We supply servo axes to a large maker of packaging machines, who reopens our terms every year.
We need an AC servo motor for its standard 100 mm axis, 20,000 a year.

1. Output: 2 kW at 3,000 rpm (6.37 N m) without a time limit, 19.11 N m in short peaks, and 5,000 rpm at light load. The continuous rating holds on a 300 x 300 x 12 mm aluminium plate, in still air of 0 to 40 °C.
2. Supply: the customer's three-phase 220 V drive, 12.05 A continuous and 36.15 A peak. No holding brake.
3. Mounting face: 100 mm square, pilot 95 h7 and 5 mm high, four 9 mm holes on a 115 mm circle. M8 socket-head screws go in from the motor's side.
4. Shaft: 22 h6, ending 45 mm from the mounting face, 37 mm usable; key 8 x 7 x 32 mm; M6 thread, 20 mm deep, in the end.
5. Shaft loads: 490 N across the tip and 98 N along the shaft either way, in any attitude. Bearings must last 15,000 h at 3,000 rpm under both.
6. Sealing: IP65 with plugs mated. The shaft may face gearbox oil.
7. Feedback: absolute angle within one turn, 20 bits, known at power-up; BiSS-C, 5 V, at most 0.2 A.
8. Existing cables plug in from above: MIL-DTL-5015 size 20, inserts 20-18 (power) and 20-29 (feedback). Power: F, I, B are U, V, W; E is earth. Feedback: A/B data, C/D clock, S 5 V, R 0 V, L shield.
9. Room: 220 mm behind the mounting face and 110 mm above the shaft's axis, plugs off; otherwise within the 100 mm square. At most 7 kg.
10. The feedback unit must be replaceable without disturbing the main bearings.
11. Bearings, shaft seal and connectors must be standard sizes from several makers, so that we can change source between yearly talks.

## Design

**1. What the axis asks**

6.37 N m at 314 rad/s is 2.0 kW. The peak is three times that, at three times the current, so the iron must not saturate much. The 490 N acts 57 mm ahead of the front bearing's centre, and the bearings stand 134 mm apart. The front one therefore carries 490 x 191/134 = 698 N and the rear one 208 N.

**2. Enough torque from 12.05 A**

I choose permanent magnets with ten poles and twelve slots, one coil on each tooth, in star.

- At 3,000 rpm the frequency is 250 Hz. A flux of 0.91 mWb per pole, a mean of 0.61 T over 16.3 x 92 mm, gives 4.44 x 250 x 64 turns x 0.933 x 0.00091 = 60.3 V per phase.
- Torque is 3 x 60.3 x 12.05/314 = 6.94 N m before iron loss, and 20.8 N m at 36.15 A before saturation.
- Eight poles on the same slots have a winding factor of 0.866. They would give 6.44 N m at the same current, barely enough before iron loss, and at most 18.7 N m at the peak, which is too little.
- At 5,000 rpm the line voltage is 174 V, inside the drive's 220 V.

The stator's flux alternates, so it takes 261 sheets of 0.35 mm M270-35A. The rotor's flux is nearly steady, so 46 plates of 2 mm DC01 do.

**3. Getting the copper through a 3 mm slot mouth**

Twelve loose stator segments would wind easily and pack tighter. But they put joints in the flux path, and the bore's roundness would depend on assembly, with only 0.6 mm of air between stator and rotor. I take one-piece rings.

The price is a lane for the winding needle. 32 turns of 1.1 mm wire in four nested layers leave 2.7 mm between neighbouring coils, for a flat needle 2 mm wide. Each phase is two parallel pairs of coils, so a wire carries 6 A, or 6.3 A/mm².

Polyester liners stand 2.5 mm out of the stack and lap moulded end insulators. A tee wedge then shuts each slot and parts its two coils.

**4. Heat and reaction torque out of the stator**

The housing is a 6063-T6 extrusion, 133 mm long, with six cooling grooves in its left side and six in its right. A die-cast housing would conduct about half as well, and 1° of draft over that length would change the wall by 2.3 mm, where it is only 3 to 4 mm thick under the grooves. The corners are recessed, which leaves 0.8 mm beside the 13 mm heads of the M8 screws.

The stator is shrunk in 0.09 mm tight. With both parts 60 K warmer, aluminium outgrows steel by 92 x 11e-6 x 60 = 0.06 mm. The tolerances of bore and stack can use up the 0.03 mm that remains, so I don't rely on friction alone. Retaining compound fills the seat and a 5 mm key takes the torque: 421 N on 13 x 1.03 mm, or 31 MPa in the stack's notch, whose steel yields above 300. A pin stands 0.3 mm behind the stack.

**5. Holding the magnets at 5,000 rpm**

Thirty N42SH magnets sit on ten flats, in three rows. Each weighs 9.2 g and pulls outward with 58 N, only 0.15 MPa on its glue. A 0.3 mm glass wrap holds it should the bond fail: ten magnets stress it to 10 MPa, and such tape bears hundreds. Aluminium plates at both ends take the balancing cuts without shorting the magnets' flux.

**6. A 22 mm shaft end on standard bearings**

The shaft is C45. Its end fixes the front bearing: the next standard bore is 25 mm, a 6205. This one locates the shaft, so the coupling end stays put as the rotor warms. A 6203 behind slides in its bore.

Two nested wave washers push the rotor forward with 170 N, more than 98 N of thrust plus 18 N of rotor weight, so the shaft never shuttles. The worst forward load on the 6205 is 286 N. Its equivalent load is 0.56 x 698 + 1.86 x 286 = 923 N, which at a 14 kN rating gives about 19,000 h. The 6203 sees 0.56 x 208 + 1.86 x 170 = 433 N, about 60,000 h at 9.6 kN. Bending at the circlip groove, 23.9 mm across, is 18 MPa; trebled for the notch, 54 MPa, against about 250 MPa in fatigue for C45.

**7. Closing the body to IP65**

- Die-cast A380 shields enter the housing on spigots. Three O-rings of 1.5 mm cord, squeezed to 1.2 mm, seal the front, rear and cover joints.
- A 25 x 40 x 7 mm nitrile lip seal faces the gearbox oil. Its lip speed is 6.5 m/s at 5,000 rpm, and its track is hardened.
- Each shield has its own M5 screws. Tie rods would open the front joint whenever the rear one is opened.

**8. Twenty bits at power-up**

A magnetic sensor on a single pole pair must split one period into 1,048,576. An optical disc with 1,024 periods needs each split only 1,024 times, so I take glass. Three nonius tracks give the absolute angle without counting.

The disc runs on its own two 6801 bearings, and a 1:10 taper centres it on the shaft. Bolting the encoder's body rigidly to the shield would set its bearings against the motor's. A 0.2 mm spring plate stops it from turning but lets it move axially.

**9. Two plugs from above**

A die-cast pedestal lifts the power receptacle so that 17 mm remain between its solder cups and the housing, for slack leads. The feedback receptacle sits on a tower of the encoder cover.

The phase leads (2 mm², PTFE) rise from a circuit-board ring that joins the coil ends, through a silicone grommet. The earth lead has its own lug and screw. Bare lands bond the pedestal to the housing, and serrated washers bond the receptacles. Seven leads run to a keyed plug on the encoder board.

**Making, at 20,000 a year**

- Die-cast, then machined and painted: front flange, rear shield, encoder cover, pedestal. Draft is 1 to 2° on most walls, 0.7° on the tower.
- Extruded, sawn and bored in one clamping: housing.
- Progressive dies: stator and rotor sheets. The spring mount is blanked and bent.
- Turned: shaft (then hardened at the seal and ground), balance plates, encoder body, hub and spacer.
- Moulded: end insulators, grommet, shipping cap. The pedestal gasket and the labels are die-cut; liners and wedges are cut from profile.
- Wound by needle: coils. Made as circuit boards: connection ring and encoder board.
- Bought: magnets, bearings, seals, receptacles, disc, lamp, fasteners.

**Assembly and service**

1. Bond the stator stack; add insulators, liners, coils, wedges and connection ring; impregnate.
2. Slide the stator into the housing at 150 °C, along its key; set the pin.
3. Shrink a balance plate and the core onto the shaft; add magnets, second plate and wrap; balance.
4. Press on the rear bearing now, by its inner ring, so that the force misses the front bearing's balls.
5. Press the rotor into the front bearing, with that bearing's inner ring backed by a tube. Fit the front end, then the rear shield, then the oil seal.
6. Fit earth lug, pedestal and power receptacle.
7. Seat the encoder, align it to the magnets, plug it in and close the cover.

For service, remove the cover, the plug, two wing screws and the hub screw. An M6 screw in the hub then jacks the encoder off its taper.

**Check against the brief**

1. Continuous 6.37 N m: to be tested on the brief's plate at 40 °C. I estimate 80 W of copper and 39 W of iron loss; rotor eddy currents and seal friction add to that, and the winding's temperature has yet to be worked out. Peak 19.11 N m: to be tested, with hardly any margin; I estimate 19.4 to 20.2 N m with hot magnets. The peak sets the stack's length: 88 mm would give 18.6 to 19.3 N m, and most of that range falls short, so the stack is 92 mm long: 18.6 x 92/88 = 19.4 N m. That is under 2% to spare on an estimate, so the peak must be tested with the magnets hot, and the stack lengthened if it falls short. 5,000 rpm: met on voltage, 174 V.
2. 220 V, no brake: met. The phase contacts are rated at 23 A, so 36.15 A must stay brief; their maker must say how brief.
3. Mounting face: met, 100 mm square, pilot 95 h7 x 5 mm, four 9 mm holes on 115 mm.
4. Shaft end: met, 22 h6 x 45 mm, 37 mm usable, key 8 x 7 x 32 mm, M6 20 mm deep.
5. Shaft loads and life: met by calculation for fatigue, about 19,000 h against 15,000 h; the grease's life at running heat isn't shown and must be calculated.
6. IP65, and the lip seal against gearbox oil: to be tested.
7. Feedback: 20 bits not shown yet. The board's receiver, interpolator and BiSS-C driver aren't in the model and must be added; then accuracy and current are to be tested. Chip pins and disc sizes must be checked against data sheets before release.
8. Plugs: met in size; contact letters to be checked on the first inserts.
9. Room: met, 203.1 of 220 mm behind the face, 97.4 of 110 mm above the axis, and the rest within the 100 mm square. Mass: met, 6.4 of 7 kg calculated.
10. Encoder replacement: met, but a new one must be aligned to the magnets.
11. Standard sizes: met for the named parts. The encoder's lamp, disc and receiver are a single-source set.

Two further trade-offs: the winding has no temperature sensor, so the drive must protect it by current (open until the buyer confirms that it can), and the bonded stator cannot be replaced in its housing.

design.py (build123d, millimetres) builds the pieces and their assembly, and ends with product, the parts list, where each made piece names the folder of its shop programs. Its other words: bodies: what moves as one, the first standing still; joins: how the copies of a body hold; joints: a tree, each at 0 in the pose drawn; loose: taken away before the rest moves; flexible: thin and springy; cables: drawn only; order: each copy with the way it comes from, and how far; show: about six seconds of the product at work; stands: false if it is held, hung or bolted down; mounted: what a wall, door or bench holds; in_place: wound, tied or threaded where it sits; carries: the load of its use; yearly: how many are made in a year; spec: the ratings, loads, sizes and flows of such a product; drives: what moves each axis; tools: tool points with their payload. Part 1 of 2:

FILE: design.py
"""AC servo motor, 100 mm frame: 2 kW, 3000 rpm, 12 slots, 10 poles, optical encoder, no brake.

Pieces on the motor's axis are built with z pointing to the rear and y up.
A name that ends in _AT is a distance behind the mounting face; heights count from the axis.
"""
from math import cos, dist, radians, sin, tan

from build123d import *


# Frame
FRAME, LENGTH = 100, 203
HALF = FRAME / 2
RECESS, RECESS_BEVEL, LOBE_R = 33, 5, 4
DRAFT, CORE_DRAFT, LEAD_IN = 1, 2, 0.5
BODY_SCREW = (28, 45)
FREE_LOBE = (27, 44.5)  # dowel and cored holes in the lobes without a screw
BODY_SCREW_L, BODY_TAP_DEPTH, BODY_DRILL_DEPTH = 20, 16.5, 19
PITCH = {2: 0.4, 3: 0.5, 4: 0.7, 5: 0.8, 6: 1}
CLEARANCE = {2: 2.2, 3: 3.4, 5: 5.5}
M3_DEPTHS, M2_DEPTHS = (7.8, 6.8), (6.5, 5.4)  # drilled, tapped
DOWEL_D, DOWEL_L, DOWEL_PROUD, DOWEL_HOLE, DOWEL_PRESS = 3, 8, 3, 3.1, 0.02
SPIGOT_L, SPIGOT_PLAY = 5, 0.04
CORD, GLAND_W, GLAND_DEPTH, GLAND_FROM = 1.5, 2, 1.2, 1.2  # O-ring grooves

# Front flange: the 100 mm servo face, pilot 95 h7 and four holes for M8 on a 115 circle
FLANGE_T, FLANGE_R, FLANGE_STEP = 12, 8, 1
PILOT_D, PILOT_H, MOUNT_PCD, MOUNT_HOLE = 95, 5, 115, 9
SPOT_FACE_D, SPOT_FACE_AT = 14.5, FLANGE_T - 0.3  # seats an ISO 4762 M8 head and its DIN 7980 washer
NOTCH_W, NOTCH_DEPTH, NOTCH_ROOT = 10.5, 5.5, 40.4
FRONT_BEARING, FRONT_BEARING_AT = (25, 52, 15, 33.6), 4.5  # 6205: bore, outside, width, inner ring
SEAL_D, SEAL_W, SEAL_AT, SEAL_STOP_D, SEAL_PRESS = 40, 7, -5, 36, 0.2  # DIN 3760 seat
BORE_CLIP_GROOVE, BORE_CLIP_T = (55, 2.15), 2  # DIN 472
FRONT_HUB_D, FRONT_HUB_AT, FRONT_HUB_BEVEL, FRONT_WALL = 60, 23.5, 1, 4  # the bevel keeps its distance from the coils
FRONT_RIBS, RIB_T, FRONT_POCKET_D, FRONT_SPIGOT_BORE = 8, 3, 76, 84
PILOT_RECESSES = ((46.5, 55, 4), (81, 91, 15.5))  # bore, outside, depth of the rings that core out hub and rim

# Housing
HOUSING_AT, SHIELD_AT = 13.5, 146.5
HOUSING_L = SHIELD_AT - HOUSING_AT
GROOVE_W, GROOVE_HEIGHTS, GROOVE_FLOOR_D = 3, (8.5, 14.5, 20.5), 99
FRONT_BORE, STATOR_BORE, REAR_BORE, REAR_BORE_L = 91, 92, 93, 6
SEAT_FROM, SEAT_HEIGHT = 104, 49.7
WINDOW, WINDOW_AT, GROMMET_WALL, GROMMET_L = (15, 9), 137, 1, 4.5  # way for the phase leads
EARTH_X, EARTH_AT, LUG_T, LUG_L, LUG_ANGLE = 10.5, 130.6, 0.8, 12, 100
SEAT_LEAD_IN = 30  # degrees, of the cone from the rear bore into the stator's seat
# The stator's shrink fit slackens at rated heat: retaining compound fills the seat, a key takes the torque and a pin stands behind the stack
STATOR_KEY, STATOR_KEY_L, STATOR_KEY_AT = 5, 18, 118.5  # DIN 6885 A, flush with the pedestal's seat; under 35 MPa on its flank at peak torque
STATOR_KEY_SLOT, KEY_NOTCH_W, KEY_NOTCH_FLOOR = 4.97, 5.1, 44.5  # 5 P9 in the housing, and the stack's notch
STATOR_PIN = (-7, 44.1, 127.3)  # x, height of the tip, station

# Rear shield
SHIELD_T, COVER_AT = 9, 158.5
BOSS_TOP = COVER_AT - SHIELD_AT
BOSS_D, PAD_W, PAD_HEIGHT = 95, 42, 49.5
EAR_T, EAR_R = 4, 5
REAR_BEARING, REAR_BEARING_AT = (17, 40, 12, 24.4), 140  # 6203
# Two nested wave washers press with about 170 N, against 98 N of rated thrust and 18 N of the rotor's weight
WAVE_WASHER, WAVE_FITTED, WAVE_FREE = (33, 39, 0.5), 1.5, 2.9  # bore, outside, thickness; heights of one
REAR_HUB_D, REAR_POCKET_D, REAR_RIBS, SHAFT_HOLE = 49, 86.5, 6, 28
REAR_HUB_Z = REAR_BEARING_AT - SHIELD_AT
REAR_FLOOR_Z = REAR_HUB_Z + REAR_BEARING[2] + WAVE_FITTED + WAVE_WASHER[2]
COVER_BORE, RIM_BORE, PAD_POCKETS = 70, 64, [(x, 46) for x in (-16.5, 16.5)]

# Encoder cover
COVER_L, COVER_WALL = LENGTH - COVER_AT, 2.5
FOOT_D, FOOT_T, COLLAR_D, COLLAR_TOP = 92, 4, 78, 8.5
BARREL_D, BARREL_RIBS, BARREL_RIB_H, BARREL_RIB_W = 70, 26, 2.6, 3.6
TOWER_W, TOWER_HEIGHT, TOWER_DRAFT = 39, 51, 0.7
COVER_PCD, COVER_BLEND, TOWER_BLEND = 85, 1, 0.8
COVER_DOWEL, TOWER_POCKET_DEPTH = (0, 46), 6
WELL, WELL_BOSS_R = 32, 3.8  # room under each receptacle

# Power pedestal
POWER_AT, SIGNAL_AT = 125, 183.3
PEDESTAL, PEDESTAL_H = (41, 39.5), 25.5
PEDESTAL_FOOT, PEDESTAL_FOOT_T, PEDESTAL_FOOT_R = (53, 40.5), 4, 2.5
PEDESTAL_SCREWS = (47, 24)
SCALLOP_R, SCALLOP_X = 6, 25.4
GUSSET_W, GUSSET_H, GUSSET_X = 10, 8, 23.5
SWELL_W, SWELL_H, PEDESTAL_BLEND = 13, 2.5, 0.8
GASKET_T, GASKET_FITTED, GASKET_WINDOW = 0.5, 0.4, (31, 33, 4)
LAND_X, LAND_L, LAND_PLAY = 20.5, 32, 0.2  # two bare lands under the foot earth the pedestal and set the gasket's squeeze
POWER_HEIGHT = SEAT_HEIGHT + PEDESTAL_H + GASKET_FITTED
SIGNAL_HEIGHT = TOWER_HEIGHT + GASKET_FITTED

# Receptacles: MIL-DTL-5015 shell size 20, thread 1 1/4-18 UNEF
SHELL_FLANGE, SHELL_FLANGE_T, SHELL_SCREWS = 38, 2.5, 29.4
SHELL_D, SHELL_BORE, SHELL_H, SHELL_PITCH = 31.75, 28, 21.8, 25.4 / 18
SHELL_TAIL_D, SHELL_TAIL_L, INSERT_D, INSERT_TOP, CUP_END = 26, 5, 23, 5, -9
SHELL_BLEND = 1
THICK_PIN, THIN_PIN = (2.4, 18), (1.6, 15)  # diameter, height of the tip
# Inserts 20-18 and 20-29 of MIL-STD-1651: seen on the pins' tips, with the key toward +y, the letters run clockwise
THICK_PINS = dict(zip("FIB", [(x, 0) for x in (-7, 0, 7)]))
POWER_THIN_PINS = dict(zip("EDCGHA", [(x, y) for y in (-5.5, 5.5) for x in (-4.4, 0, 4.4)]))
SIGNAL_PIN_RINGS = ((8.7, "ABCDEFGHJKLM"), (4.3, "NPRST"))  # radius, letters from the key on
LOOP_AT, LOOP_HEIGHT, LOOP_R, SIGNAL_LOOP_R = 119, 58.2, 7, 11  # slack in the power leads and in the encoder's

# Labels and cap
LABEL_T, LABEL_R = 0.1, 0.6
RATING_LABEL, RATING_LABEL_AT = (51, 28), 82
WARNING_LABEL, WARNING_LABEL_HEIGHT = (41, 24.5), 2
CAP_D, CAP_WALL, CAP_AT, CAP_L, CAP_RIDGE_W, CAP_RIDGE_H = 25.5, 1, -9, 47, 11, 18.5
KEY_ANGLE = 135

# Stator
STACK_AT, STACK_L = 33.5, 92
STATOR_SHEET, STATOR_PITCH = 0.35, 0.3525  # the steel, and with its insulating film
ROTOR_SHEET = 2
STATOR_COUNT, ROTOR_COUNT = round(STACK_L / STATOR_PITCH), round(STACK_L / ROTOR_SHEET)
SLOTS, STATOR_SHRINK, AIR_BORE = 12, 0.09, 51.8
SLOT_STEP = 360 / SLOTS
TOOTH_W, TOOTH_ROOT, SLOT_MOUTH, SLOT_IN, SLOT_OUT, SLOT_R = 7, 41.5, 3, 27.4, 42.1, 0.75
LINER_T, CUFF = 0.25, 2.5  # the liner stands out of both ends of the stack and laps the insulators: 2.75 of creepage to the iron
LINER_L = STACK_L + 2 * CUFF
WEDGE_T, WEDGE_W, WEDGE_DEPTH = 0.5, 6.6, 14
WIRE, ENAMELLED = 1.1, 1.15  # the copper, and over its enamel
WIRE_PITCH, LAYER_STEP = 1.17, 1.02  # each layer nests in the one below
END_STEP = 1.4  # over the tooth's ends the layers cross, and so lie further apart
JOG_R, JOG_ANGLE = 2.2, 30  # the first tail steps outward, clear of the turns that follow
OUTER_TURN_R, FIRST_LAYER = TOOTH_ROOT - LINER_T - WIRE_PITCH / 2, TOOTH_W / 2 + LINER_T + WIRE_PITCH / 2
# Each layer: where it starts, in pitches inward of the outer turn, and its passes along the tooth.
# The 32 turns leave a lane of 2.7 down the whole slot, between two finished coils, for a flat needle 2 wide.
LAYERS = ((0, 22), (9.5, 19), (1, 14), (4.5, 9))
PEG_D, PEG_L, PEG_R, PEG_ANGLES = 2, 3, 44, (30, 150, 210, 330)  # at the rim behind a tooth, where its flux has parted
PEG_SLOT = (2.6, 2.1)  # length along the radius, width: the flanks centre and clock the insulator, however far it has shrunk
INSULATOR_D, INSULATOR_BORE = 88.4, 52.4
INNER_CHEEK, OUTER_CHEEK = (54.7, 8.5), (85, 11.8)  # diameter on the coils' side, height
RING_D, RING_BORE, BOARD_T = 87, 51, 1.6
RING_AT = STACK_AT + STACK_L + OUTER_CHEEK[1]
COIL_TAIL = OUTER_CHEEK[1] + BOARD_T + 1
FIRST_TOOTH = 30
LEAD_PAD_R, LEAD_PAD_ANGLES, LEAD_HOLE, COIL_HOLE = 28.6, (114, 90, 66), 2.2, 1.55
LEAD_LANE_X, LEAD_PITCH = -1.15, 2.35  # the phase leads pass between the two solder joints of the top coil
LEAD_NOTCH_W, LEAD_NOTCH_FLOOR, LEAD_NOTCH_R = 7.4, 40, 1  # in the ring's rim: lets them down to the window, clear of the rear shield's spigot

# Rotor
POLES, MAGNET_ROWS, MAGNET_W, CORE_FLAT, ROTOR_D, WRAP_T = 10, 3, 12.5, 21.5, 50, 0.3
MAGNET_L, ROW_PITCH = 30.3, STACK_L / MAGNET_ROWS  # 1.1 of play in all, filled with glue, takes up the scatter of magnets and core
# The core is shrunk on at 200 C and the balance plates at 150 C: their bores then clear the seat by about 0.03
CORE_BORE, CORE_PRESS, CORE_SEAT_SPARE, NIB_H = 28, 0.03, 3, 0.8  # H7/s5, broached bore on ground seat: 0.014 to 0.044 tight
CORE_HOLES, CORE_HOLE_D, CORE_HOLE_PCD = 5, 3, 35
PLATE_D, PLATE_T, PLATE_BORE = 48, 3, 27.97  # 0.06 tight, of which rated heat takes 0.03

# Shaft: end 22 h6 with a DIN 6885 keyway and an M6 hole
SHAFT_D, SHAFT_OUT, SHAFT_USABLE = 22, 45, 37
KEY_W, KEY_H, KEY_L = 8, 7, 32
KEYWAY_W, KEYWAY_DEPTH = 7.97, 4  # 8 P9
END_TAP_DEPTH, END_DRILL_DEPTH = 20, 24
SHOULDER_D, NECK_D, TAIL_D, BEARING_PRESS = 31, 22, 14, 0.01
SHAFT_CLIP_GROOVE, SHAFT_CLIP_T = (23.9, 1.3), 1.2  # DIN 471
TAPER_D, TAPER_AT, TAPER_L, TAPER = 9, 162, 10, 1 / 10  # self-locking encoder taper
TAIL_TAP_DEPTH, TAIL_DRILL_DEPTH = 8, 10.5

# Encoder
ENCODER_AT, ENCODER_D, ENCODER_L = 162, 44, 20
ENCODER_BEARING, ENCODER_LIP, ENCODER_LIP_D = (12, 21, 5, 14.9), 1.5, 18
BOND_PLAY = 0.02  # the thin rings are bonded, not pressed; the rear outer ring alone stays free to slide
ENCODER_SPACER = (12.1, 14.5, 2)  # between the inner rings: bore, outside, length
ENCODER_WAVE, ENCODER_WAVE_FREE = (17.5, 20.5, 0.2), 3  # between the outer rings; its 14 N preload the pair back to back
ENCODER_SPAN = ENCODER_BEARING[2] + ENCODER_SPACER[2]
JACK_THREAD = 6  # an M6 screw in place of the hub screw pushes the encoder off its taper
RELIEF_X, RELIEF_DEPTH = 13, 1  # beyond this the spring mount is free to give 0.5 either way
ENCODER_NOSE_D, ENCODER_NOSE_L, ENCODER_ROOM_D, ENCODER_FLOOR = 25, 7, 35, 14.5
DISC_D, DISC_BORE, DISC_T, DISC_Z = 33, 18, 1, 17  # shoulders alone set the gap of 1.1 to the receiver
HUB_L, HUB_SHOULDER_D, HUB_FLANGE_D, HUB_FLANGE_T = 19, 14, 21.5, 1.5
TRACK_R = 14.5
BOARD_D, BOARD_BORE, BOARD_PCD = 45, 9, 39.5
BOARD_AT = ENCODER_AT + ENCODER_L
LAMP_SEAT_D, LAMP_SEAT_Z, LAMP_HOLE = 5.5, 9, 3.8  # takes the flange of a TO-46 can
LAMP_WIRE_HOLE, LAMP_WIRES = 1.6, [(x, -19.7) for x in (-1.3, 1.3)]
LAMP_PAD_HOLE, LAMP_PADS = 0.8, [(x, -20.8) for x, _ in LAMP_WIRES]
FLUTE_D, FLUTE_Y, FLUTE_DEPTH = 10, -23.5, 4  # keeps the body 1.2 clear of the lamp's solder pads
SOCKET, SOCKET_Y, SOCKET_PITCH, PLUG_H = (13.25, 4.25, 4.2), 10.5, 1.25, 7.3
LEAF_T, LEAF_BEND_R, LEAF_PLATE, LEAF_BORE = 0.2, 0.8, (41, 48), 25.2
LEAF_LEG_X, LEAF_TIP_X, LEAF_WING_W, LEAF_SCREW_X, LEAF_SLOT = 22.5, 30.5, 14, 27, (7.4, 3.4)
LEAF_RISE = ENCODER_AT + ENCODER_NOSE_L - LEAF_T - COVER_AT
LEAF_SCREW_ANGLES, LEAF_PLATE_R, LEAF_LAMP_WAY = (60, 120, 240, 300), 10, (6, 13)


def polar(radius, angle, across=0):
    """The point at that radius and angle, shifted sideways by across."""
    c, s = cos(radians(angle)), sin(radians(angle))
    return (radius * c - across * s, radius * s + across * c)


def circle_of(radius, count, start=0):
    return [polar(radius, start + k * 360 / count) for k in range(count)]


def corners_of(width, depth, y=0):
    return [(i * width / 2, y + j * depth / 2) for i, j in ((1, 1), (-1, 1), (-1, -1), (1, -1))]


UPRIGHT = (Align.CENTER, Align.CENTER, Align.MIN)
QUARTERS = (0, 90, 180, 270)
BODY_SCREWS = [polar(BODY_SCREW[1], a, BODY_SCREW[0]) for a in QUARTERS]
BODY_DOWEL, *FREE_LOBES = [polar(FREE_LOBE[1], a, -FREE_LOBE[0]) for a in QUARTERS]
MOUNT_HOLES = circle_of(MOUNT_PCD / 2, 4, 45)
COVER_SCREWS = circle_of(COVER_PCD / 2, 3, 30)
WING_SCREWS = circle_of(LEAF_SCREW_X, 2)
BOARD_SCREWS = circle_of(BOARD_PCD / 2, 3, 90)
LEAF_SCREWS = [polar(BOARD_PCD / 2, a) for a in LEAF_SCREW_ANGLES]
SHELL_HOLES = corners_of(SHELL_SCREWS, SHELL_SCREWS)
SIGNAL_PINS = {letter: polar(radius, 90 - k * 360 / len(letters)) for radius, letters in SIGNAL_PIN_RINGS for k, letter in enumerate(letters)}
TEETH = [FIRST_TOOTH + k * SLOT_STEP for k in range(SLOTS)]
PEGS = [polar(PEG_R, a) for a in PEG_ANGLES]
LEAD_PADS = [polar(LEAD_PAD_R, a) for a in LEAD_PAD_ANGLES]


# Sketches that several features share

def half_section(*points):
    """An outline of (radius, z) points, to be revolved about z."""
    with BuildSketch(Plane.XZ) as sketch:
        Polygon(*points, align=None)
    return sketch.sketch


def band(d0, d1, z0, z1):
    """The half section of a plain ring."""
    return half_section((d0 / 2, z0), (d1 / 2, z0), (d1 / 2, z1), (d0 / 2, z1))


def frame_outline(recess=RECESS, lobe_r=LOBE_R):
    """The square of the frame, its corners recessed for the mounting bolts."""
    corner = [(HALF, recess), (recess + RECESS_BEVEL, recess), (recess, recess + RECESS_BEVEL), (recess, HALF)]
    with BuildSketch() as sketch:
        Polygon(*[polar(x, a, y) for a in QUARTERS for x, y in corner], align=None)
        fillet([v for v in sketch.vertices() if max(abs(v.X), abs(v.Y)) < HALF - 1], 2)
        fillet([v for v in sketch.vertices() if max(abs(v.X), abs(v.Y)) > HALF - 1], lobe_r)
    return sketch.sketch


def housing_outline():
    """The outside of the extrusion, with six cooling grooves in each side."""
    with BuildSketch() as grooves:
        with Locations(*[(0, side * h) for h in GROOVE_HEIGHTS for side in (1, -1)]):
            Rectangle(FRAME + 2, GROOVE_W)
        Circle(GROOVE_FLOOR_D / 2, mode=Mode.SUBTRACT)
    with BuildSketch() as sketch:
        add(frame_outline())
        add(grooves.sketch, mode=Mode.SUBTRACT)
        fillet([v for v in sketch.vertices() if abs(v.Y) < GROOVE_HEIGHTS[-1] + GROOVE_W], 0.4)
    return sketch.sketch


def rib_pockets(hub_d, rim_d, ribs, bosses=()):
    """The cored pockets between the radial ribs of a shield."""
    with BuildSketch() as sketch:
        Circle(rim_d / 2)
        Circle(hub_d / 2, mode=Mode.SUBTRACT)
        for k in range(ribs // 2):
            Rectangle(FRAME, RIB_T, rotation=k * 360 / ribs, mode=Mode.SUBTRACT)
        if bosses:
            with Locations(*bosses):
                Circle(3.2, mode=Mode.SUBTRACT)
        fillet(sketch.vertices(), 2)
    return sketch.sketch


def well_outline():
    """The room under a receptacle, between its four screw bosses."""
    with BuildSketch() as sketch:
        Rectangle(WELL, WELL)
        with Locations(*SHELL_HOLES):
            Circle(WELL_BOSS_R, mode=Mode.SUBTRACT)
        fillet(sketch.vertices(), 2)
    return sketch.sketch


def window_outline(margin=0):
    """The window for the phase leads, wider all round by margin."""
    with BuildSketch() as sketch:
        SlotOverall(*(size + 2 * margin for size in WINDOW))
    return sketch.sketch


def barrel_outline():
    """The ribbed round of the encoder cover."""
    rib = [(BARREL_D / 2, -BARREL_RIB_W / 2), (BARREL_D / 2 + BARREL_RIB_H, 0), (BARREL_D / 2, BARREL_RIB_W / 2)]
    with BuildSketch() as sketch:
        Polygon(*[polar(r, 90 + k * 360 / BARREL_RIBS, v) for k in range(BARREL_RIBS) for r, v in rib], align=None)
        fillet(sketch.vertices(), 0.9)
    return sketch.sketch


def slot_corners(inset=0):
    """One side of a stator slot that lies along x: its corners at the tooth's shoe, at the tooth's root and at the yoke."""
    half, flank, root = radians(SLOT_STEP / 2), TOOTH_W / 2 + inset, TOOTH_ROOT - inset
    shoe, yoke = SLOT_IN + inset, SLOT_OUT - inset
    return [(shoe, shoe * tan(half) - flank / cos(half)), polar(root, SLOT_STEP / 2, -flank), (yoke, (root - yoke * cos(half)) / sin(half))]


def slot_outline(inset=0):
    side = slot_corners(inset)
    with BuildSketch() as sketch:
        Polygon(*[(x, -y) for x, y in side], *reversed(side), align=None)
        fillet(sketch.vertices(), SLOT_R - inset)
    return sketch.sketch


def slotted_ring(bore, outside):
    """A ring with the stator's twelve open slots."""
    with BuildSketch() as sketch:
        Circle(outside / 2)
        Circle(bore / 2, mode=Mode.SUBTRACT)
        with PolarLocations(0, SLOTS, FIRST_TOOTH + SLOT_STEP / 2):
            add(slot_outline(), mode=Mode.SUBTRACT)
            Rectangle(SLOT_IN + 1, SLOT_MOUTH, align=(Align.MIN, Align.CENTER), mode=Mode.SUBTRACT)
    return sketch.sketch


def foot_lands(margin=0):
    """The two lands on which the pedestal stands, wider all round by margin."""
    with BuildSketch() as sketch, PolarLocations(LAND_X - margin, 2):
        Rectangle(PEDESTAL_FOOT[0] / 2, LAND_L + 2 * margin, align=(Align.MIN, Align.CENTER))
    return sketch.sketch


def core_corners():
    """Ten flats for the magnets, with a locating nib between each two."""
    w = MAGNET_W / 2 + 0.1
    seat = [(CORE_FLAT + NIB_H, -w), (CORE_FLAT, -w), (CORE_FLAT, w), (CORE_FLAT + NIB_H, w)]
    return [polar(r, k * 360 / POLES, v) for k in range(POLES) for r, v in seat]


def blind_hole(d, depth, mouth_d=0, mouth_depth=0):
    """A drilled hole along -z with its 118 degree point; a tap or reamer may widen its mouth."""
    wall = [(mouth_d / 2, 0), (mouth_d / 2, -mouth_depth), (d / 2, -mouth_depth)] if mouth_d else [(d / 2, 0)]
    with BuildPart() as hole:
        revolve(half_section((0, 0), *wall, (d / 2, -depth), (0, -depth - 0.3 * d)))
    return hole.part


def tapped_hole(d, drill_depth, tap_depth):
    return blind_hole(d - PITCH[d], drill_depth, d, tap_depth)


def dowel_seat():
    return blind_hole(DOWEL_D - 0.2, DOWEL_L - DOWEL_PROUD + 1, DOWEL_D - DOWEL_PRESS, DOWEL_L - DOWEL_PROUD)


def cored(outline, depth, draft=CORE_DRAFT, floor_r=0):
    """The room that a die's core leaves, reaching along -z."""
    with BuildPart() as core:
        extrude(outline, -depth, taper=draft)
        if floor_r:
            fillet(core.edges().group_by(Axis.Z)[0], floor_r)
    return core.part


def facing_front(z, points):
    """Places on a face that looks toward the shaft end."""
    return [Location((x, y, z), (180, 0, 0)) for x, y in points]


def facing_rear(z, points):
    return [Location((x, y, z)) for x, y in points]


def spigot_wall(bore, root, way):
    """The outside of a spigot that enters bore, with its O-ring groove, from its root to its tip."""
    r, floor = (bore - SPIGOT_PLAY) / 2, bore / 2 - GLAND_DEPTH
    wall = [(r, 0), (r, GLAND_FROM), (floor, GLAND_FROM), (floor, GLAND_FROM + GLAND_W), (r, GLAND_FROM + GLAND_W),
            (r, SPIGOT_L - LEAD_IN), (r - LEAD_IN, SPIGOT_L)]
    return [(x, root + way * z) for x, z in wall]


def spigot_blank(bore, root, way):
    """The same spigot before it is grooved, from its tip to its root."""
    wall = spigot_wall(bore, root, way)
    return [wall[-1], wall[-2], wall[0]]


# Frame

PILOT_WALL = [(PILOT_D / 2 - LEAD_IN, -PILOT_H), (PILOT_D / 2, LEAD_IN - PILOT_H), (PILOT_D / 2, 0)]


def flange_bore():
    """From the front: the oil seal's seat, the lip that stops it, and the bearing's seat."""
    r = FRONT_BEARING[1] / 2
    return [(SEAL_D / 2 + LEAD_IN, -PILOT_H), (SEAL_D / 2, 1 - PILOT_H), (SEAL_D / 2, SEAL_AT + SEAL_W), (SEAL_STOP_D / 2, SEAL_AT + SEAL_W),
            (SEAL_STOP_D / 2, FRONT_BEARING_AT), (r, FRONT_BEARING_AT), (r, FRONT_HUB_AT - LEAD_IN), (r + LEAD_IN, FRONT_HUB_AT)]


def front_flange_casting():
    with BuildPart() as flange:
        with BuildSketch(Plane.XY.offset(FLANGE_T)):
            RectangleRounded(FRAME, FRAME, FLANGE_R)
        with BuildSketch():
            lean = FLANGE_T * tan(radians(DRAFT))
            RectangleRounded(FRAME - 2 * lean, FRAME - 2 * lean, FLANGE_R - lean)
        loft(ruled=True)
        extrude(Pos(0, 0, FLANGE_T) * frame_outline(RECESS + FLANGE_STEP), HOUSING_AT - FLANGE_T)
        # Notches that sink the heads of the body screws
        with BuildSketch():
            for angle in QUARTERS:
                with Locations(Rot(0, 0, angle) * Pos(NOTCH_ROOT + NOTCH_W, BODY_SCREW[0])):
                    SlotCenterToCenter(NOTCH_W, NOTCH_W)
        extrude(amount=NOTCH_DEPTH, taper=CORE_DRAFT, mode=Mode.SUBTRACT)
        # Pilot, spigot and bearing hub
        revolve(half_section((0, -PILOT_H), *PILOT_WALL, (0, 0)))
        revolve(half_section(*spigot_wall(FRONT_BORE, HOUSING_AT, 1), (FRONT_SPIGOT_BORE / 2 + 0.4, HOUSING_AT + SPIGOT_L),
                             (FRONT_SPIGOT_BORE / 2, HOUSING_AT + 1), (FRONT_SPIGOT_BORE / 2 - 1, HOUSING_AT)))
        revolve(half_section((0, HOUSING_AT), (FRONT_HUB_D / 2 - 0.1, HOUSING_AT), (FRONT_HUB_D / 2 - 0.4, FRONT_HUB_AT - FRONT_HUB_BEVEL),
                             (FRONT_HUB_D / 2 - 0.4 - FRONT_HUB_BEVEL, FRONT_HUB_AT), (0, FRONT_HUB_AT)))
        # Pockets between the ribs, in the pilot and in the free lobes
        pockets = cored(rib_pockets(FRONT_HUB_D, FRONT_POCKET_D, FRONT_RIBS), HOUSING_AT + PILOT_H - FRONT_WALL, floor_r=1)
        add(Pos(0, 0, HOUSING_AT) * pockets, mode=Mode.SUBTRACT)
        for bore, outside, depth in PILOT_RECESSES:
            with BuildSketch(Plane.XZ) as recess, Locations(((bore + outside) / 4, -PILOT_H)):
                Trapezoid((outside - bore) / 2, depth, 87.5, align=(Align.CENTER, Align.MIN))
                fillet(recess.vertices().group_by(Axis.Y)[-1], 1)
            revolve(mode=Mode.SUBTRACT)
        with Locations(BODY_DOWEL, *FREE_LOBES):
            Cone(3.5, 3.1, 7, align=UPRIGHT, mode=Mode.SUBTRACT)
    return flange.part


def make_front_flange():
    clip_z = FRONT_BEARING_AT + FRONT_BEARING[2]
    with BuildPart() as flange:
        add(front_flange_casting())
        revolve(half_section((0, -PILOT_H), *flange_bore(), (0, FRONT_HUB_AT)), mode=Mode.SUBTRACT)
        revolve(band(0, BORE_CLIP_GROOVE[0], clip_z, clip_z + BORE_CLIP_GROOVE[1]), mode=Mode.SUBTRACT)
        with Locations(*facing_rear(HOUSING_AT, MOUNT_HOLES)):
            CounterBoreHole(MOUNT_HOLE / 2, SPOT_FACE_D / 2, HOUSING_AT - SPOT_FACE_AT)
        with Locations(*BODY_SCREWS):
            Hole(CLEARANCE[5] / 2)
        with Locations(*facing_rear(HOUSING_AT, [BODY_DOWEL])):
            add(blind_hole(DOWEL_HOLE, DOWEL_PROUD + 1), mode=Mode.SUBTRACT)
    return flange.part


def make_housing():
    stack_z, step_z, through = STACK_AT - HOUSING_AT, HOUSING_L - REAR_BORE_L, 8
    cone = (REAR_BORE - STATOR_BORE) / 2 / tan(radians(SEAT_LEAD_IN))
    seat = Plane(origin=(0, SEAT_HEIGHT, POWER_AT - HOUSING_AT), x_dir=(1, 0, 0), z_dir=(0, 1, 0))
    with BuildPart() as housing:
        extrude(housing_outline(), HOUSING_L)
        revolve(half_section((0, 0), (FRONT_BORE / 2 + LEAD_IN, 0), (FRONT_BORE / 2, LEAD_IN), (FRONT_BORE / 2, stack_z),
                             (STATOR_BORE / 2, stack_z), (STATOR_BORE / 2, step_z - cone), (REAR_BORE / 2, step_z),
                             (REAR_BORE / 2, HOUSING_L - LEAD_IN), (REAR_BORE / 2 + LEAD_IN, HOUSING_L), (0, HOUSING_L)), mode=Mode.SUBTRACT)
        with Locations(*facing_front(0, BODY_SCREWS), *facing_rear(HOUSING_L, BODY_SCREWS)):
            add(tapped_hole(5, BODY_DRILL_DEPTH, BODY_TAP_DEPTH), mode=Mode.SUBTRACT)
        with Locations(*facing_front(0, [BODY_DOWEL]), *facing_rear(HOUSING_L, [BODY_DOWEL])):
            add(dowel_seat(), mode=Mode.SUBTRACT)
        # Bright seat of the pedestal, with the window for the leads, the earth thread, and the stator's key and pin
        with Locations((0, SEAT_HEIGHT, SEAT_FROM - HOUSING_AT)):
            Box(FRAME, 1, HOUSING_L, align=(Align.CENTER, Align.MIN, Align.MIN), mode=Mode.SUBTRACT)
        for margin, depth in ((0, through), (GROMMET_WALL, GROMMET_WALL)):
            extrude(seat * Pos(0, POWER_AT - WINDOW_AT) * window_outline(margin), -depth, mode=Mode.SUBTRACT)
        with Locations(seat), Locations((EARTH_X, POWER_AT - EARTH_AT)):
            Hole(4 / 2, through)
        with BuildSketch(seat), Locations((0, POWER_AT - STATOR_KEY_AT)):
            SlotOverall(STATOR_KEY_L, STATOR_KEY_SLOT, rotation=90)
        extrude(amount=-through, mode=Mode.SUBTRACT)
        with Locations(seat), Locations((STATOR_PIN[0], POWER_AT - STATOR_PIN[2])):
            Hole((DOWEL_D - DOWEL_PRESS) / 2, through)
        with Locations(seat), Locations(*corners_of(*PEDESTAL_SCREWS)):
            add(tapped_hole(3, *M3_DEPTHS), mode=Mode.SUBTRACT)
    return housing.part


SHIELD_BORE = [(REAR_BEARING[1] / 2 + LEAD_IN, REAR_HUB_Z), (REAR_BEARING[1] / 2, REAR_HUB_Z + LEAD_IN), (REAR_BEARING[1] / 2, REAR_FLOOR_Z),
               (SHAFT_HOLE / 2, REAR_FLOOR_Z), (SHAFT_HOLE / 2, BOSS_TOP)]


def rear_shield_casting():
    with BuildPart() as shield:
        extrude(frame_outline(), SHIELD_T, taper=DRAFT)
        # Sunk ears for the body screws
        with BuildSketch(Plane.XY.offset(EAR_T)):
            for angle in QUARTERS:
                with Locations(Rot(0, 0, angle) * Pos(BODY_SCREW[1] + EAR_R, BODY_SCREW[0] + EAR_R)):
                    RectangleRounded(4 * EAR_R, 4 * EAR_R, EAR_R)
        extrude(amount=BOSS_TOP, taper=-CORE_DRAFT, mode=Mode.SUBTRACT)
        # Boss that carries the cover's foot and tower
        with BuildSketch(Plane.XY.offset(SHIELD_T)):
            Circle(BOSS_D / 2)
            Rectangle(PAD_W, PAD_HEIGHT, align=(Align.CENTER, Align.MIN))
        extrude(amount=BOSS_TOP - SHIELD_T, taper=CORE_DRAFT)
        # Spigots for housing and cover, and the bearing hub
        revolve(half_section(*spigot_wall(REAR_BORE, 0, -1), (REAR_POCKET_D / 2 + 0.4, -SPIGOT_L), (REAR_POCKET_D / 2 + 0.1, 0)))
        revolve(half_section(*spigot_wall(COVER_BORE, BOSS_TOP, 1), (RIM_BORE / 2, BOSS_TOP + SPIGOT_L), (RIM_BORE / 2, BOSS_TOP)))
        revolve(half_section((0, 0), (REAR_HUB_D / 2 - 0.3, 0), (REAR_HUB_D / 2 - 0.6, REAR_HUB_Z), (0, REAR_HUB_Z)))
        # Pockets between the ribs
        bosses = COVER_SCREWS + circle_of(LEAF_SCREW_X - 0.5, 2)
        add(Rot(0, 180, 0) * cored(rib_pockets(REAR_HUB_D, REAR_POCKET_D, REAR_RIBS, bosses), REAR_FLOOR_Z + 1, floor_r=1), mode=Mode.SUBTRACT)
        with Locations(*FREE_LOBES):
            Cone(2.5, 2.1, 6, align=UPRIGHT, mode=Mode.SUBTRACT)
        with Locations(*facing_rear(BOSS_TOP, PAD_POCKETS)):
            Cone(1.6, 2, 6, align=(Align.CENTER, Align.CENTER, Align.MAX), mode=Mode.SUBTRACT)
    return shield.part


def make_rear_shield():
    with BuildPart() as shield:
        add(rear_shield_casting())
        revolve(half_section((0, REAR_HUB_Z), *SHIELD_BORE, (0, BOSS_TOP)), mode=Mode.SUBTRACT)
        with Locations(*BODY_SCREWS):
            Hole(CLEARANCE[5] / 2)
        with Locations(*facing_rear(BOSS_TOP, COVER_SCREWS + WING_SCREWS)):
            add(tapped_hole(3, *M3_DEPTHS), mode=Mode.SUBTRACT)
        with Locations(*facing_front(0, [BODY_DOWEL])):
            add(blind_hole(DOWEL_HOLE, DOWEL_PROUD + 1), mode=Mode.SUBTRACT)
        with Locations(*facing_rear(BOSS_TOP, [COVER_DOWEL])):
            add(dowel_seat(), mode=Mode.SUBTRACT)
    return shield.part


TOWER_FACE = Plane(origin=(0, TOWER_HEIGHT, SIGNAL_AT - COVER_AT), x_dir=(1, 0, 0), z_dir=(0, 1, 0))
COVER_ROOM = [(BARREL_D / 2 - COVER_WALL, SPIGOT_L + LEAD_IN), (BARREL_D / 2 - COVER_WALL - 1, COVER_L - COVER_WALL)]
COVER_SEAT = [(COVER_BORE / 2 + LEAD_IN, 0), (COVER_BORE / 2, 1), (COVER_BORE / 2, SPIGOT_L + LEAD_IN)]


def tower_plan():
    lean = COVER_L * tan(radians(TOWER_DRAFT))
    with BuildSketch(Plane.XZ) as plan:
        Polygon((-TOWER_W / 2, 0), (TOWER_W / 2, 0), (TOWER_W / 2 - lean, COVER_L), (lean - TOWER_W / 2, COVER_L), align=None)
        fillet(plan.vertices().group_by(Axis.Y)[-1], TOWER_BLEND)
    return plan.sketch


def cover_room():
    """The room for the encoder, behind the bore that takes the shield's spigot."""
    with BuildSketch(Plane.XZ) as room:
        Polygon((0, 0), *COVER_SEAT, *COVER_ROOM, (0, COVER_L - COVER_WALL), align=None)
        fillet(room.vertices().group_by(Axis.Y)[-1].sort_by(Axis.X)[-1], 1)
    return room.sketch


def encoder_cover_casting():
    barrel_lean = (COVER_L - COLLAR_TOP) * tan(radians(DRAFT))
    with BuildPart() as cover:
        # Foot and collar
        with BuildSketch(Plane.XZ) as foot:
            Polygon((0, 0), (FOOT_D / 2, 0), (FOOT_D / 2 - 0.2, FOOT_T), (COLLAR_D / 2, FOOT_T), (COLLAR_D / 2 - 0.2, COLLAR_TOP), (0, COLLAR_TOP), align=None)
            rim, root, collar = sorted((v for v in foot.vertices() if v.X > 0 and v.Y > 0), key=lambda v: -v.X)
            fillet([rim, collar], COVER_BLEND)
            fillet(foot.vertices().sort_by_distance(root)[0], 0.6)
        revolve()
        # Ribbed barrel
        ribs = barrel_outline()
        tip = ribs.scale(1 - 2 * barrel_lean / BARREL_D)
        loft([Pos(0, 0, COLLAR_TOP) * ribs, Pos(0, 0, COVER_L) * tip], ruled=True)
        # Tower for the receptacle
        extrude(tower_plan(), TOWER_HEIGHT, dir=(0, 1, 0))
        revolve(cover_room(), mode=Mode.SUBTRACT)
        # Cored pockets in the tower's front wall
        with BuildSketch(mode=Mode.PRIVATE) as pockets:
            Rectangle(TOWER_W - 2 * COVER_WALL, TOWER_HEIGHT - COVER_WALL, align=(Align.CENTER, Align.MIN))
            Circle(COVER_BORE / 2 + COVER_WALL, mode=Mode.SUBTRACT)
            Rectangle(DOWEL_HOLE + 4, 2 * TOWER_HEIGHT, mode=Mode.SUBTRACT)
            fillet(pockets.vertices(), 2)
        add(Rot(0, 180, 0) * cored(pockets.sketch, TOWER_POCKET_DEPTH, 2 * CORE_DRAFT, 1), mode=Mode.SUBTRACT)
    return cover.part


def make_encoder_cover():
    with BuildPart() as cover:
        add(encoder_cover_casting())
        add(TOWER_FACE * cored(well_outline(), TOWER_HEIGHT / 2), mode=Mode.SUBTRACT)
        with Locations(*facing_rear(FOOT_T, COVER_SCREWS)):
            Hole(CLEARANCE[3] / 2, FOOT_T)
        with Locations(TOWER_FACE), Locations(*SHELL_HOLES):
            add(tapped_hole(3, *M3_DEPTHS), mode=Mode.SUBTRACT)
        with Locations(*facing_front(0, [COVER_DOWEL])):
            add(blind_hole(DOWEL_HOLE, DOWEL_PROUD + 1), mode=Mode.SUBTRACT)
    return cover.part


def pedestal_casting(stock=0):
    """Built upright, on the middle of its underside, with y toward the shaft; stock stands on both faces."""
    rise = PEDESTAL_H + stock - PEDESTAL_FOOT_T
    with BuildPart() as pedestal:
        with BuildSketch(Plane.XY.offset(PEDESTAL_FOOT_T - PEDESTAL_BLEND)):
            RectangleRounded(*PEDESTAL, 3)
        extrude(amount=rise + PEDESTAL_BLEND, taper=DRAFT)
        # Scallops that let a driver reach the foot's screws
        with Locations(*facing_rear(PEDESTAL_FOOT_T, corners_of(2 * SCALLOP_X, PEDESTAL_SCREWS[1]))):
            Cone(SCALLOP_R, SCALLOP_R + rise * tan(radians(DRAFT)), rise, align=UPRIGHT, mode=Mode.SUBTRACT)
        with BuildSketch(Plane.XY.offset(-stock)):
            RectangleRounded(*PEDESTAL_FOOT, PEDESTAL_FOOT_R)
        foot = extrude(amount=PEDESTAL_FOOT_T + stock, taper=CORE_DRAFT, mode=Mode.PRIVATE).solid()
        add(foot.fillet(PEDESTAL_BLEND, foot.edges().group_by(Axis.Z)[-1]))
        # A gusset between the screws on each side
        with BuildSketch(Plane.XY.offset(PEDESTAL_FOOT_T)):
            Rectangle(2 * GUSSET_X, GUSSET_W)
        with BuildSketch(Plane.XY.offset(PEDESTAL_FOOT_T + GUSSET_H)):
            Rectangle(PEDESTAL[0] - 1, GUSSET_W - 1)
        loft(ruled=True)
        # A low swell in the middle of the front and rear walls
        with BuildSketch(Plane.XY.offset(PEDESTAL_FOOT_T - PEDESTAL_BLEND)):
            Rectangle(SWELL_W, PEDESTAL_FOOT[1] - 0.3)
        with BuildSketch(Plane.XY.offset(PEDESTAL_FOOT_T + SWELL_H)):
            Rectangle(SWELL_W - SWELL_H, PEDESTAL[1] + 0.3)
        loft(ruled=True)
        add(Pos(0, 0, PEDESTAL_H + stock) * cored(well_outline(), PEDESTAL_H + 1), mode=Mode.SUBTRACT)
    return pedestal.part


def make_pedestal():
    with BuildPart() as pedestal:
        add(pedestal_casting())
        with BuildSketch():
            Rectangle(FRAME, FRAME)
            add(foot_lands(), mode=Mode.SUBTRACT)
        extrude(amount=GASKET_FITTED, mode=Mode.SUBTRACT)
        with Locations(*corners_of(*PEDESTAL_SCREWS)):
            Hole(CLEARANCE[3] / 2)
        with Locations(*facing_rear(PEDESTAL_H, SHELL_HOLES)):
            add(tapped_hole(3, *M3_DEPTHS), mode=Mode.SUBTRACT)
    return pedestal.part


def gasket_outline():
    """The pedestal's foot, notched for its lands."""
    with BuildSketch() as sketch:
        RectangleRounded(*PEDESTAL_FOOT, PEDESTAL_FOOT_R)
        add(foot_lands(LAND_PLAY), mode=Mode.SUBTRACT)
        RectangleRounded(*GASKET_WINDOW, mode=Mode.SUBTRACT)
    return sketch.sketch


def make_pedestal_gasket():
    with BuildPart() as gasket:
        extrude(gasket_outline(), GASKET_T)
    return gasket.part


def make_lead_grommet():
    """Lines the window; the pedestal holds its flange down in the seat's recess."""
    with BuildPart() as grommet:
        extrude(window_outline(GROMMET_WALL), -GROMMET_WALL)
        extrude(window_outline(), -GROMMET_L)
        extrude(window_outline(-GROMMET_WALL), -GROMMET_L, mode=Mode.SUBTRACT)
    return grommet.part


def label(size):
    with BuildPart() as film:
        with BuildSketch():
            RectangleRounded(*size, LABEL_R)
        extrude(amount=LABEL_T)
    return film.part


def make_rating_label():
    return label(RATING_LABEL)


def make_warning_label():
    return label(WARNING_LABEL)


def cap_outline(inset):
    """A round with a ridge along x that covers the key."""
    with BuildSketch() as sketch:
        Circle(CAP_D / 2 - inset)
        Rectangle(CAP_RIDGE_H - inset, CAP_RIDGE_W - 2 * inset, align=(Align.MIN, Align.CENTER))
    return sketch.sketch


def make_shaft_cap():
    """The shipping cap, built from its mouth."""
    lean = CAP_L * tan(radians(0.7))
    with BuildPart() as cap:
        loft([cap_outline(-lean / 2), Pos(0, 0, CAP_L) * cap_outline(lean / 2)], ruled=True)
        loft([cap_outline(CAP_WALL - lean / 2), Pos(0, 0, CAP_L - CAP_WALL) * cap_outline(CAP_WALL + lean / 2)], ruled=True, mode=Mode.SUBTRACT)
        # Three ribs grip the shaft, 0.23 tight at its tip
        for angle in (60, 180, 300):
            for z, width, play in ((4, 0.6, 0.1), (CAP_L - CAP_WALL, 1.5, -0.35)):
                with BuildSketch(Plane.XY.offset(z)), Locations(Rot(0, 0, angle) * Pos(SHAFT_D / 2 + play, 0)):
                    Rectangle(1.1, width, align=(Align.MIN, Align.CENTER))
            loft(ruled=True)
    return cap.part


# Stator

def make_stator_lamination():
    with BuildPart() as sheet:
        with BuildSketch():
            add(slotted_ring(AIR_BORE, STATOR_BORE + STATOR_SHRINK))
            with Locations(*[Location(peg, angle) for peg, angle in zip(PEGS, PEG_ANGLES)]):
                SlotOverall(*PEG_SLOT, mode=Mode.SUBTRACT)
            with Locations((0, KEY_NOTCH_FLOOR)):
                Rectangle(KEY_NOTCH_W, STATOR_KEY, align=(Align.CENTER, Align.MIN), mode=Mode.SUBTRACT)
        extrude(amount=STATOR_SHEET)
    return sheet.part


def make_slot_liner():
    with BuildPart() as liner:
        with BuildSketch():
            add(slot_outline())
            add(slot_outline(LINER_T), mode=Mode.SUBTRACT)
            Rectangle(SLOT_IN + 1, SLOT_MOUTH, align=(Align.MIN, Align.CENTER), mode=Mode.SUBTRACT)
        extrude(amount=LINER_L)
    return liner.part


def make_slot_wedge():
    """A tee, pushed in after winding: its head laps the liner's lips and shuts the slot, its web parts the two coils."""
    with BuildPart() as wedge:
        with BuildSketch(), Locations((SLOT_IN + LINER_T, 0)):
            Rectangle(WEDGE_T, WEDGE_W, align=(Align.MIN, Align.CENTER))
            Rectangle(WEDGE_DEPTH, WEDGE_T, align=(Align.MIN, Align.CENTER))
        extrude(amount=LINER_L)
    return wedge.part


def make_tooth_insulator():
    """Covers one end of the stack: on each tooth a saddle between two cheeks, and round each slot a wall for the liner's cuff."""
    crown, wall, bore, rim = CUFF + TOOTH_W / 2 + LINER_T, 1.8, INSULATOR_BORE / 2, INSULATOR_D / 2
    with BuildPart() as insulator:
        extrude(slotted_ring(INSULATOR_BORE, INSULATOR_D), CUFF)
        for r0, r1, height in ((bore, INNER_CHEEK[0] / 2, INNER_CHEEK[1]), (OUTER_CHEEK[0] / 2, rim, OUTER_CHEEK[1])):
            lean = (height - CUFF) * tan(radians(DRAFT))
            revolve(half_section((r0, CUFF), (r1, CUFF), (r1 - lean, height), (r0 + lean, height)))
        # Gates in the inner cheek, for the needle
        with BuildSketch(Plane.XY.offset(CUFF)), PolarLocations(SLOT_IN, SLOTS, FIRST_TOOTH + SLOT_STEP / 2):
            Rectangle(2 * wall, SLOT_MOUTH)
        extrude(amount=INNER_CHEEK[1], taper=-DRAFT, mode=Mode.SUBTRACT)
        # Saddles, cored out from the sole
        with BuildSketch(*[Plane.YZ.rotated((0, 0, a)).offset(bore + 0.5) for a in TEETH]):
            SlotOverall(2 * crown, TOOTH_W - 0.1, rotation=90)
            split(bisect_by=Plane.ZX)
        extrude(amount=OUTER_CHEEK[0] / 2 - bore)
        with BuildSketch(), PolarLocations((SLOT_IN + SLOT_OUT) / 2, SLOTS, FIRST_TOOTH):
            SlotOverall(SLOT_OUT - SLOT_IN - 1, TOOTH_W - 2 * wall)
        extrude(amount=crown - wall - 0.2, taper=CORE_DRAFT, mode=Mode.SUBTRACT)
        with Locations(*PEGS):
            Cone(PEG_D / 2 + 0.1, PEG_D / 2, wall, align=UPRIGHT)
            Cone(PEG_D / 2 - 0.1, PEG_D / 2 - 0.03, PEG_L, align=(Align.CENTER, Align.CENTER, Align.MAX))
    return insulator.part


def coil_passes():
    """The wire's passes along the tooth, in the needle's order, as (x, y, layer); the layers run inward and outward in turn."""
    places = [(start + (-1) ** layer * ((k + bool(layer)) // 2), layer) for layer, (start, count) in enumerate(LAYERS) for k in range(count)]
    return [(OUTER_TURN_R - pitches * WIRE_PITCH, (-1) ** (k + 1) * (FIRST_LAYER + layer * LAYER_STEP), layer) for k, (pitches, layer) in enumerate(places)]


def coil_runs():
    """Each pass as (x, y, the z at which it ends); the half round to the next pass clears the layer below."""
    passes, runs = coil_passes(), []
    for k, (a, b) in enumerate(zip(passes, passes[1:])):
        hop = 0.7 * max(abs(b[0] - a[0]) - WIRE_PITCH, 0)  # a crossing that skips turns rides over them
        out = CUFF + FIRST_LAYER + b[2] * END_STEP + hop - dist(a[:2], b[:2]) / 2
        runs.append((*a[:2], STACK_L + out if k % 2 else -out))
    return [*runs, (*passes[-1][:2], STACK_L + COIL_TAIL)]


JOG = Vector(1 - cos(radians(JOG_ANGLE)), 0, sin(radians(JOG_ANGLE))) * JOG_R  # each of its two bends
JOG_END = Vector(OUTER_TURN_R, -FIRST_LAYER, STACK_L + CUFF)

COIL_START = Vector(OUTER_TURN_R + 2 * JOG.X, -FIRST_LAYER, STACK_L + COIL_TAIL)
# The tails lean on the inner walls of their holes, and so centre the ring
COIL_STARTS, COIL_ENDS = ([polar(x + (COIL_HOLE - ENAMELLED) / 2, a, y) for a in TEETH] for x, y, _ in (COIL_START, coil_runs()[-1]))


def make_coil():
    runs = coil_runs()
    with BuildPart() as coil:
        with BuildLine() as path:
            bend = Line(COIL_START, JOG_END + 2 * JOG)
            for here in (JOG_END + JOG, JOG_END):
                bend = TangentArc(bend @ 1, here, tangent=bend % 1)
            for run, following in zip(runs, runs[1:]):
                end, across = Vector(run), Vector(*following[:2], run[2])
                Line(here, end)
                TangentArc(end, across, tangent=end - here)
                here = across
            Line(here, runs[-1])
        with BuildSketch(Plane(origin=COIL_START)):
            Circle(ENAMELLED / 2)
        sweep(path=path.line)
    return coil.part


def make_connection_ring():
    with BuildPart() as ring:
        revolve(band(RING_BORE, RING_D, 0, BOARD_T))
        with BuildSketch(), Locations((LEAD_LANE_X, LEAD_NOTCH_FLOOR)):
            RectangleRounded(LEAD_NOTCH_W, LEAD_NOTCH_W, LEAD_NOTCH_R, align=(Align.CENTER, Align.MIN))
        extrude(amount=BOARD_T, mode=Mode.SUBTRACT)
        with Locations(*COIL_STARTS, *COIL_ENDS):
            Hole(COIL_HOLE / 2)
        with Locations(*LEAD_PADS):
            Hole(LEAD_HOLE / 2)
    return ring.part


# Rotor

def shaft_steps():
    """Diameter, start and end of each step of the shaft, from its tip to the encoder's taper."""
    ends = [(SHAFT_D, SHAFT_USABLE - SHAFT_OUT),
            (FRONT_BEARING[0] + BEARING_PRESS, FRONT_BEARING_AT + FRONT_BEARING[2]),
            (SHOULDER_D, STACK_AT - PLATE_T),
            (CORE_BORE + CORE_PRESS, STACK_AT + STACK_L + PLATE_T + CORE_SEAT_SPARE),
            (NECK_D, REAR_BEARING_AT),
            (REAR_BEARING[0] + BEARING_PRESS, REAR_BEARING_AT + REAR_BEARING[2] + 1),
            (TAIL_D, TAPER_AT - 2)]
    return [(d, start, end) for (d, end), start in zip(ends, [-SHAFT_OUT] + [end for _, end in ends])]


def step_wall(d, start, end):
    """A step's outside as (radius, z), with a lead-in at the end that looks away from the shoulder."""
    r = d / 2
    if d == SHOULDER_D:
        return [(r, start), (r, end)]
    if end < STACK_AT:
        return [(r - LEAD_IN, start), (r, start + 1), (r, end)]
    return [(r, start), (r, end - 1), (r - LEAD_IN, end)]


SHAFT_TAPER = [((TAPER_D - TAPER * (z - TAPER_AT)) / 2, z) for z in (shaft_steps()[-1][2], TAPER_AT + TAPER_L)]


def make_shaft():
    tail = TAPER_AT + TAPER_L
    with BuildPart() as shaft:
        revolve(half_section((0, -SHAFT_OUT), *[p for step in shaft_steps() for p in step_wall(*step)], *SHAFT_TAPER, (0, tail)))
        revolve(band(SHAFT_CLIP_GROOVE[0], SHOULDER_D, FRONT_BEARING_AT - SHAFT_CLIP_GROOVE[1], FRONT_BEARING_AT), mode=Mode.SUBTRACT)
        with BuildSketch(Plane.YZ.offset(SHAFT_D / 2 - KEYWAY_DEPTH)), Locations((0, -SHAFT_OUT)):
            SlotOverall(2 * KEY_L, KEYWAY_W, rotation=90)
        extrude(amount=KEY_H, mode=Mode.SUBTRACT)
        with Locations(*facing_front(-SHAFT_OUT, [(0, 0)])):
            add(tapped_hole(6, END_DRILL_DEPTH, END_TAP_DEPTH), mode=Mode.SUBTRACT)
        with Locations((0, 0, tail)):
            add(tapped_hole(4, TAIL_DRILL_DEPTH, TAIL_TAP_DEPTH), mode=Mode.SUBTRACT)
    return shaft.part


def make_rotor_lamination():
    with BuildPart() as sheet:
        with BuildSketch():
            Polygon(*core_corners(), align=None)
            Circle(CORE_BORE / 2, mode=Mode.SUBTRACT)
            with PolarLocations(CORE_HOLE_PCD / 2, CORE_HOLES):
                Circle(CORE_HOLE_D / 2, mode=Mode.SUBTRACT)
        extrude(amount=ROTOR_SHEET)
    return sheet.part


def make_balance_plate():
    with BuildPart() as plate:
        revolve(band(PLATE_BORE, PLATE_D, 0, PLATE_T))
        chamfer(plate.edges().filter_by(GeomType.CIRCLE).group_by(Axis.Z)[0], LEAD_IN)
    return plate.part


# Encoder

def encoder_bore():
    """The inside of the encoder's body, from its rear rim to the lip that stops the bearings."""
    r = (ENCODER_BEARING[1] + BOND_PLAY) / 2
    return [(ENCODER_ROOM_D / 2, ENCODER_L), (ENCODER_ROOM_D / 2, ENCODER_FLOOR), (r + LEAD_IN, ENCODER_FLOOR), (r, ENCODER_FLOOR - LEAD_IN),
            (r, ENCODER_LIP), (ENCODER_LIP_D / 2, ENCODER_LIP), (ENCODER_LIP_D / 2, 0)]


def make_encoder_body():
    with BuildPart() as body:
        revolve(half_section((ENCODER_NOSE_D / 2 - LEAD_IN, 0), (ENCODER_NOSE_D / 2, LEAD_IN), (ENCODER_NOSE_D / 2, ENCODER_NOSE_L),
                             (ENCODER_D / 2, ENCODER_NOSE_L), (ENCODER_D / 2, ENCODER_L), *encoder_bore()))
        with Locations((0, 0, ENCODER_NOSE_L)), PolarLocations(RELIEF_X, 2):
            Box(ENCODER_D, ENCODER_D, RELIEF_DEPTH, align=(Align.MIN, Align.CENTER, Align.MIN), mode=Mode.SUBTRACT)
        with Locations(*facing_rear(ENCODER_L, BOARD_SCREWS), *facing_front(ENCODER_NOSE_L, LEAF_SCREWS)):
            add(tapped_hole(2, *M2_DEPTHS), mode=Mode.SUBTRACT)
        with Locations((0, -TRACK_R, ENCODER_FLOOR)):
            CounterBoreHole(LAMP_HOLE / 2, LAMP_SEAT_D / 2, ENCODER_FLOOR - LAMP_SEAT_Z)
        with Locations(*LAMP_WIRES):
            Hole(LAMP_WIRE_HOLE / 2)
        with Locations((0, FLUTE_Y, ENCODER_L)):
            Hole(FLUTE_D / 2, FLUTE_DEPTH)
    return body.part


def hub_wall():
    """The outside of the encoder's hub: journal, shoulder, flange and the nose that centres the disc."""
    r, shoulder = (ENCODER_BEARING[0] - BOND_PLAY) / 2, ENCODER_LIP + ENCODER_SPAN + ENCODER_BEARING[2]
    nose = DISC_BORE / 2 - 0.02
    return [(r - LEAD_IN, 0), (r, LEAD_IN), (r, shoulder), (HUB_SHOULDER_D / 2, shoulder), (HUB_SHOULDER_D / 2, DISC_Z - HUB_FLANGE_T),
            (HUB_FLANGE_D / 2, DISC_Z - HUB_FLANGE_T), (HUB_FLANGE_D / 2, DISC_Z), (nose, DISC_Z), (nose, HUB_L - LEAD_IN), (nose - LEAD_IN, HUB_L)]


HUB_SOCKET = [(TAPER_D / 2, 0), ((TAPER_D - TAPER * (TAPER_L + 1)) / 2, TAPER_L + 1)]


def make_encoder_hub():
    with BuildPart() as hub:
        revolve(half_section(*hub_wall(), (0, HUB_L), (0, TAPER_L + 1), *reversed(HUB_SOCKET)))
        Hole(JACK_THREAD / 2)
    return hub.part


def make_encoder_spacer():
    return ring(*ENCODER_SPACER)


def make_spring_mount():
    """A spring plate on the encoder's body, with two cranked wings that give along the axis but not about it."""
    leg, foot = LEAF_LEG_X + LEAF_T / 2, LEAF_T / 2 - LEAF_RISE
    with BuildPart() as mount:
        with BuildSketch(Plane.XZ):
            with BuildLine():
                FilletPolyline((-LEAF_TIP_X, foot), (-leg, foot), (-leg, LEAF_T / 2), (leg, LEAF_T / 2), (leg, foot), (LEAF_TIP_X, foot),
                               radius=LEAF_BEND_R + LEAF_T / 2)
            trace(line_width=LEAF_T)
        extrude(amount=LEAF_WING_W / 2, both=True)
        with BuildSketch():
            RectangleRounded(*LEAF_PLATE, LEAF_PLATE_R)
        extrude(amount=LEAF_T)
        with BuildSketch():
            Circle(LEAF_BORE / 2)
            with Locations((0, -TRACK_R)):
                RectangleRounded(*LEAF_LAMP_WAY, 1)  # way for the lamp and its wires
            with Locations(*LEAF_SCREWS):
                Circle(CLEARANCE[2] / 2)
            with Locations(*WING_SCREWS):
                SlotOverall(*LEAF_SLOT, rotation=90)  # the zero is set to the magnets in these slots
        extrude(amount=ENCODER_L, both=True, mode=Mode.SUBTRACT)
    return mount.part


def make_encoder_board():
    with BuildPart() as board:
        revolve(band(BOARD_BORE, BOARD_D, 0, BOARD_T))
        with Locations(*BOARD_SCREWS):
            Hole(CLEARANCE[2] / 2)
        with Locations(*LAMP_PADS):
            Hole(LAMP_PAD_HOLE / 2)
    return board.part


# Bought parts

def ring(bore, outside, width):
    with BuildPart() as part:
        revolve(band(bore, outside, 0, width))
    return part.part


def bearing_rings(bore, outside, width, inner):
    return ring(bore, inner, width), ring(inner + 0.6, outside, width)


def shank(d, length):
    return [(0, -length), (0.38 * d, -length), (d / 2, 0.12 * d - length), (d / 2, 0)]


def socket_screw(d, length):
    """ISO 4762."""
    head, key = {3: (5.5, 2.5), 4: (7, 3), 5: (8.5, 4)}[d]
    with BuildPart() as screw:
        revolve(half_section(*shank(d, length), (head / 2, 0), (head / 2, 0.9 * d), (head / 2 - 0.08 * d, d), (0, d)))
        with BuildSketch(Plane.XY.offset(d)):
            RegularPolygon(key / 2, 6, major_radius=False)
        extrude(amount=-0.55 * d, mode=Mode.SUBTRACT)
    return screw.part


def pan_screw(d, length):
    """ISO 7045."""
    head, height = {2: (4, 1.6), 3: (5.6, 2.4), 4: (8, 3.1)}[d]
    with BuildPart() as screw:
        revolve(half_section(*shank(d, length), (head / 2, 0), (head / 2, height), (0, height)))
        fillet(screw.edges().filter_by(GeomType.CIRCLE).sort_by(Axis.Z)[-1], height / 2)
        with BuildSketch(Plane.XY.offset(height)):
            Rectangle(d, d / 4)
            Rectangle(d / 4, d)
        extrude(amount=-0.6 * height, mode=Mode.SUBTRACT)
    return screw.part


def make_dowel():
    with BuildPart() as dowel:
        Cylinder(DOWEL_D / 2, DOWEL_L, align=UPRIGHT)
        chamfer(dowel.edges().filter_by(GeomType.CIRCLE), 0.3)
    return dowel.part


def o_ring(outside):
    with BuildPart() as seal:
        Torus((outside - CORD) / 2, CORD / 2)
    return seal.part


def circlip(bore, outside, thickness, lug_r):
    """An open ring with two eyes for the pliers."""
    with BuildPart() as clip:
        with BuildSketch():
            Circle(outside / 2)
            Circle(bore / 2, mode=Mode.SUBTRACT)
            with Locations(*[polar(lug_r, 0, side * 3.5) for side in (1, -1)]):
                Circle(2.2)
                Circle(1, mode=Mode.SUBTRACT)
            Rectangle(outside, 3, align=(Align.MIN, Align.CENTER), mode=Mode.SUBTRACT)
        extrude(amount=thickness)
    return clip.part
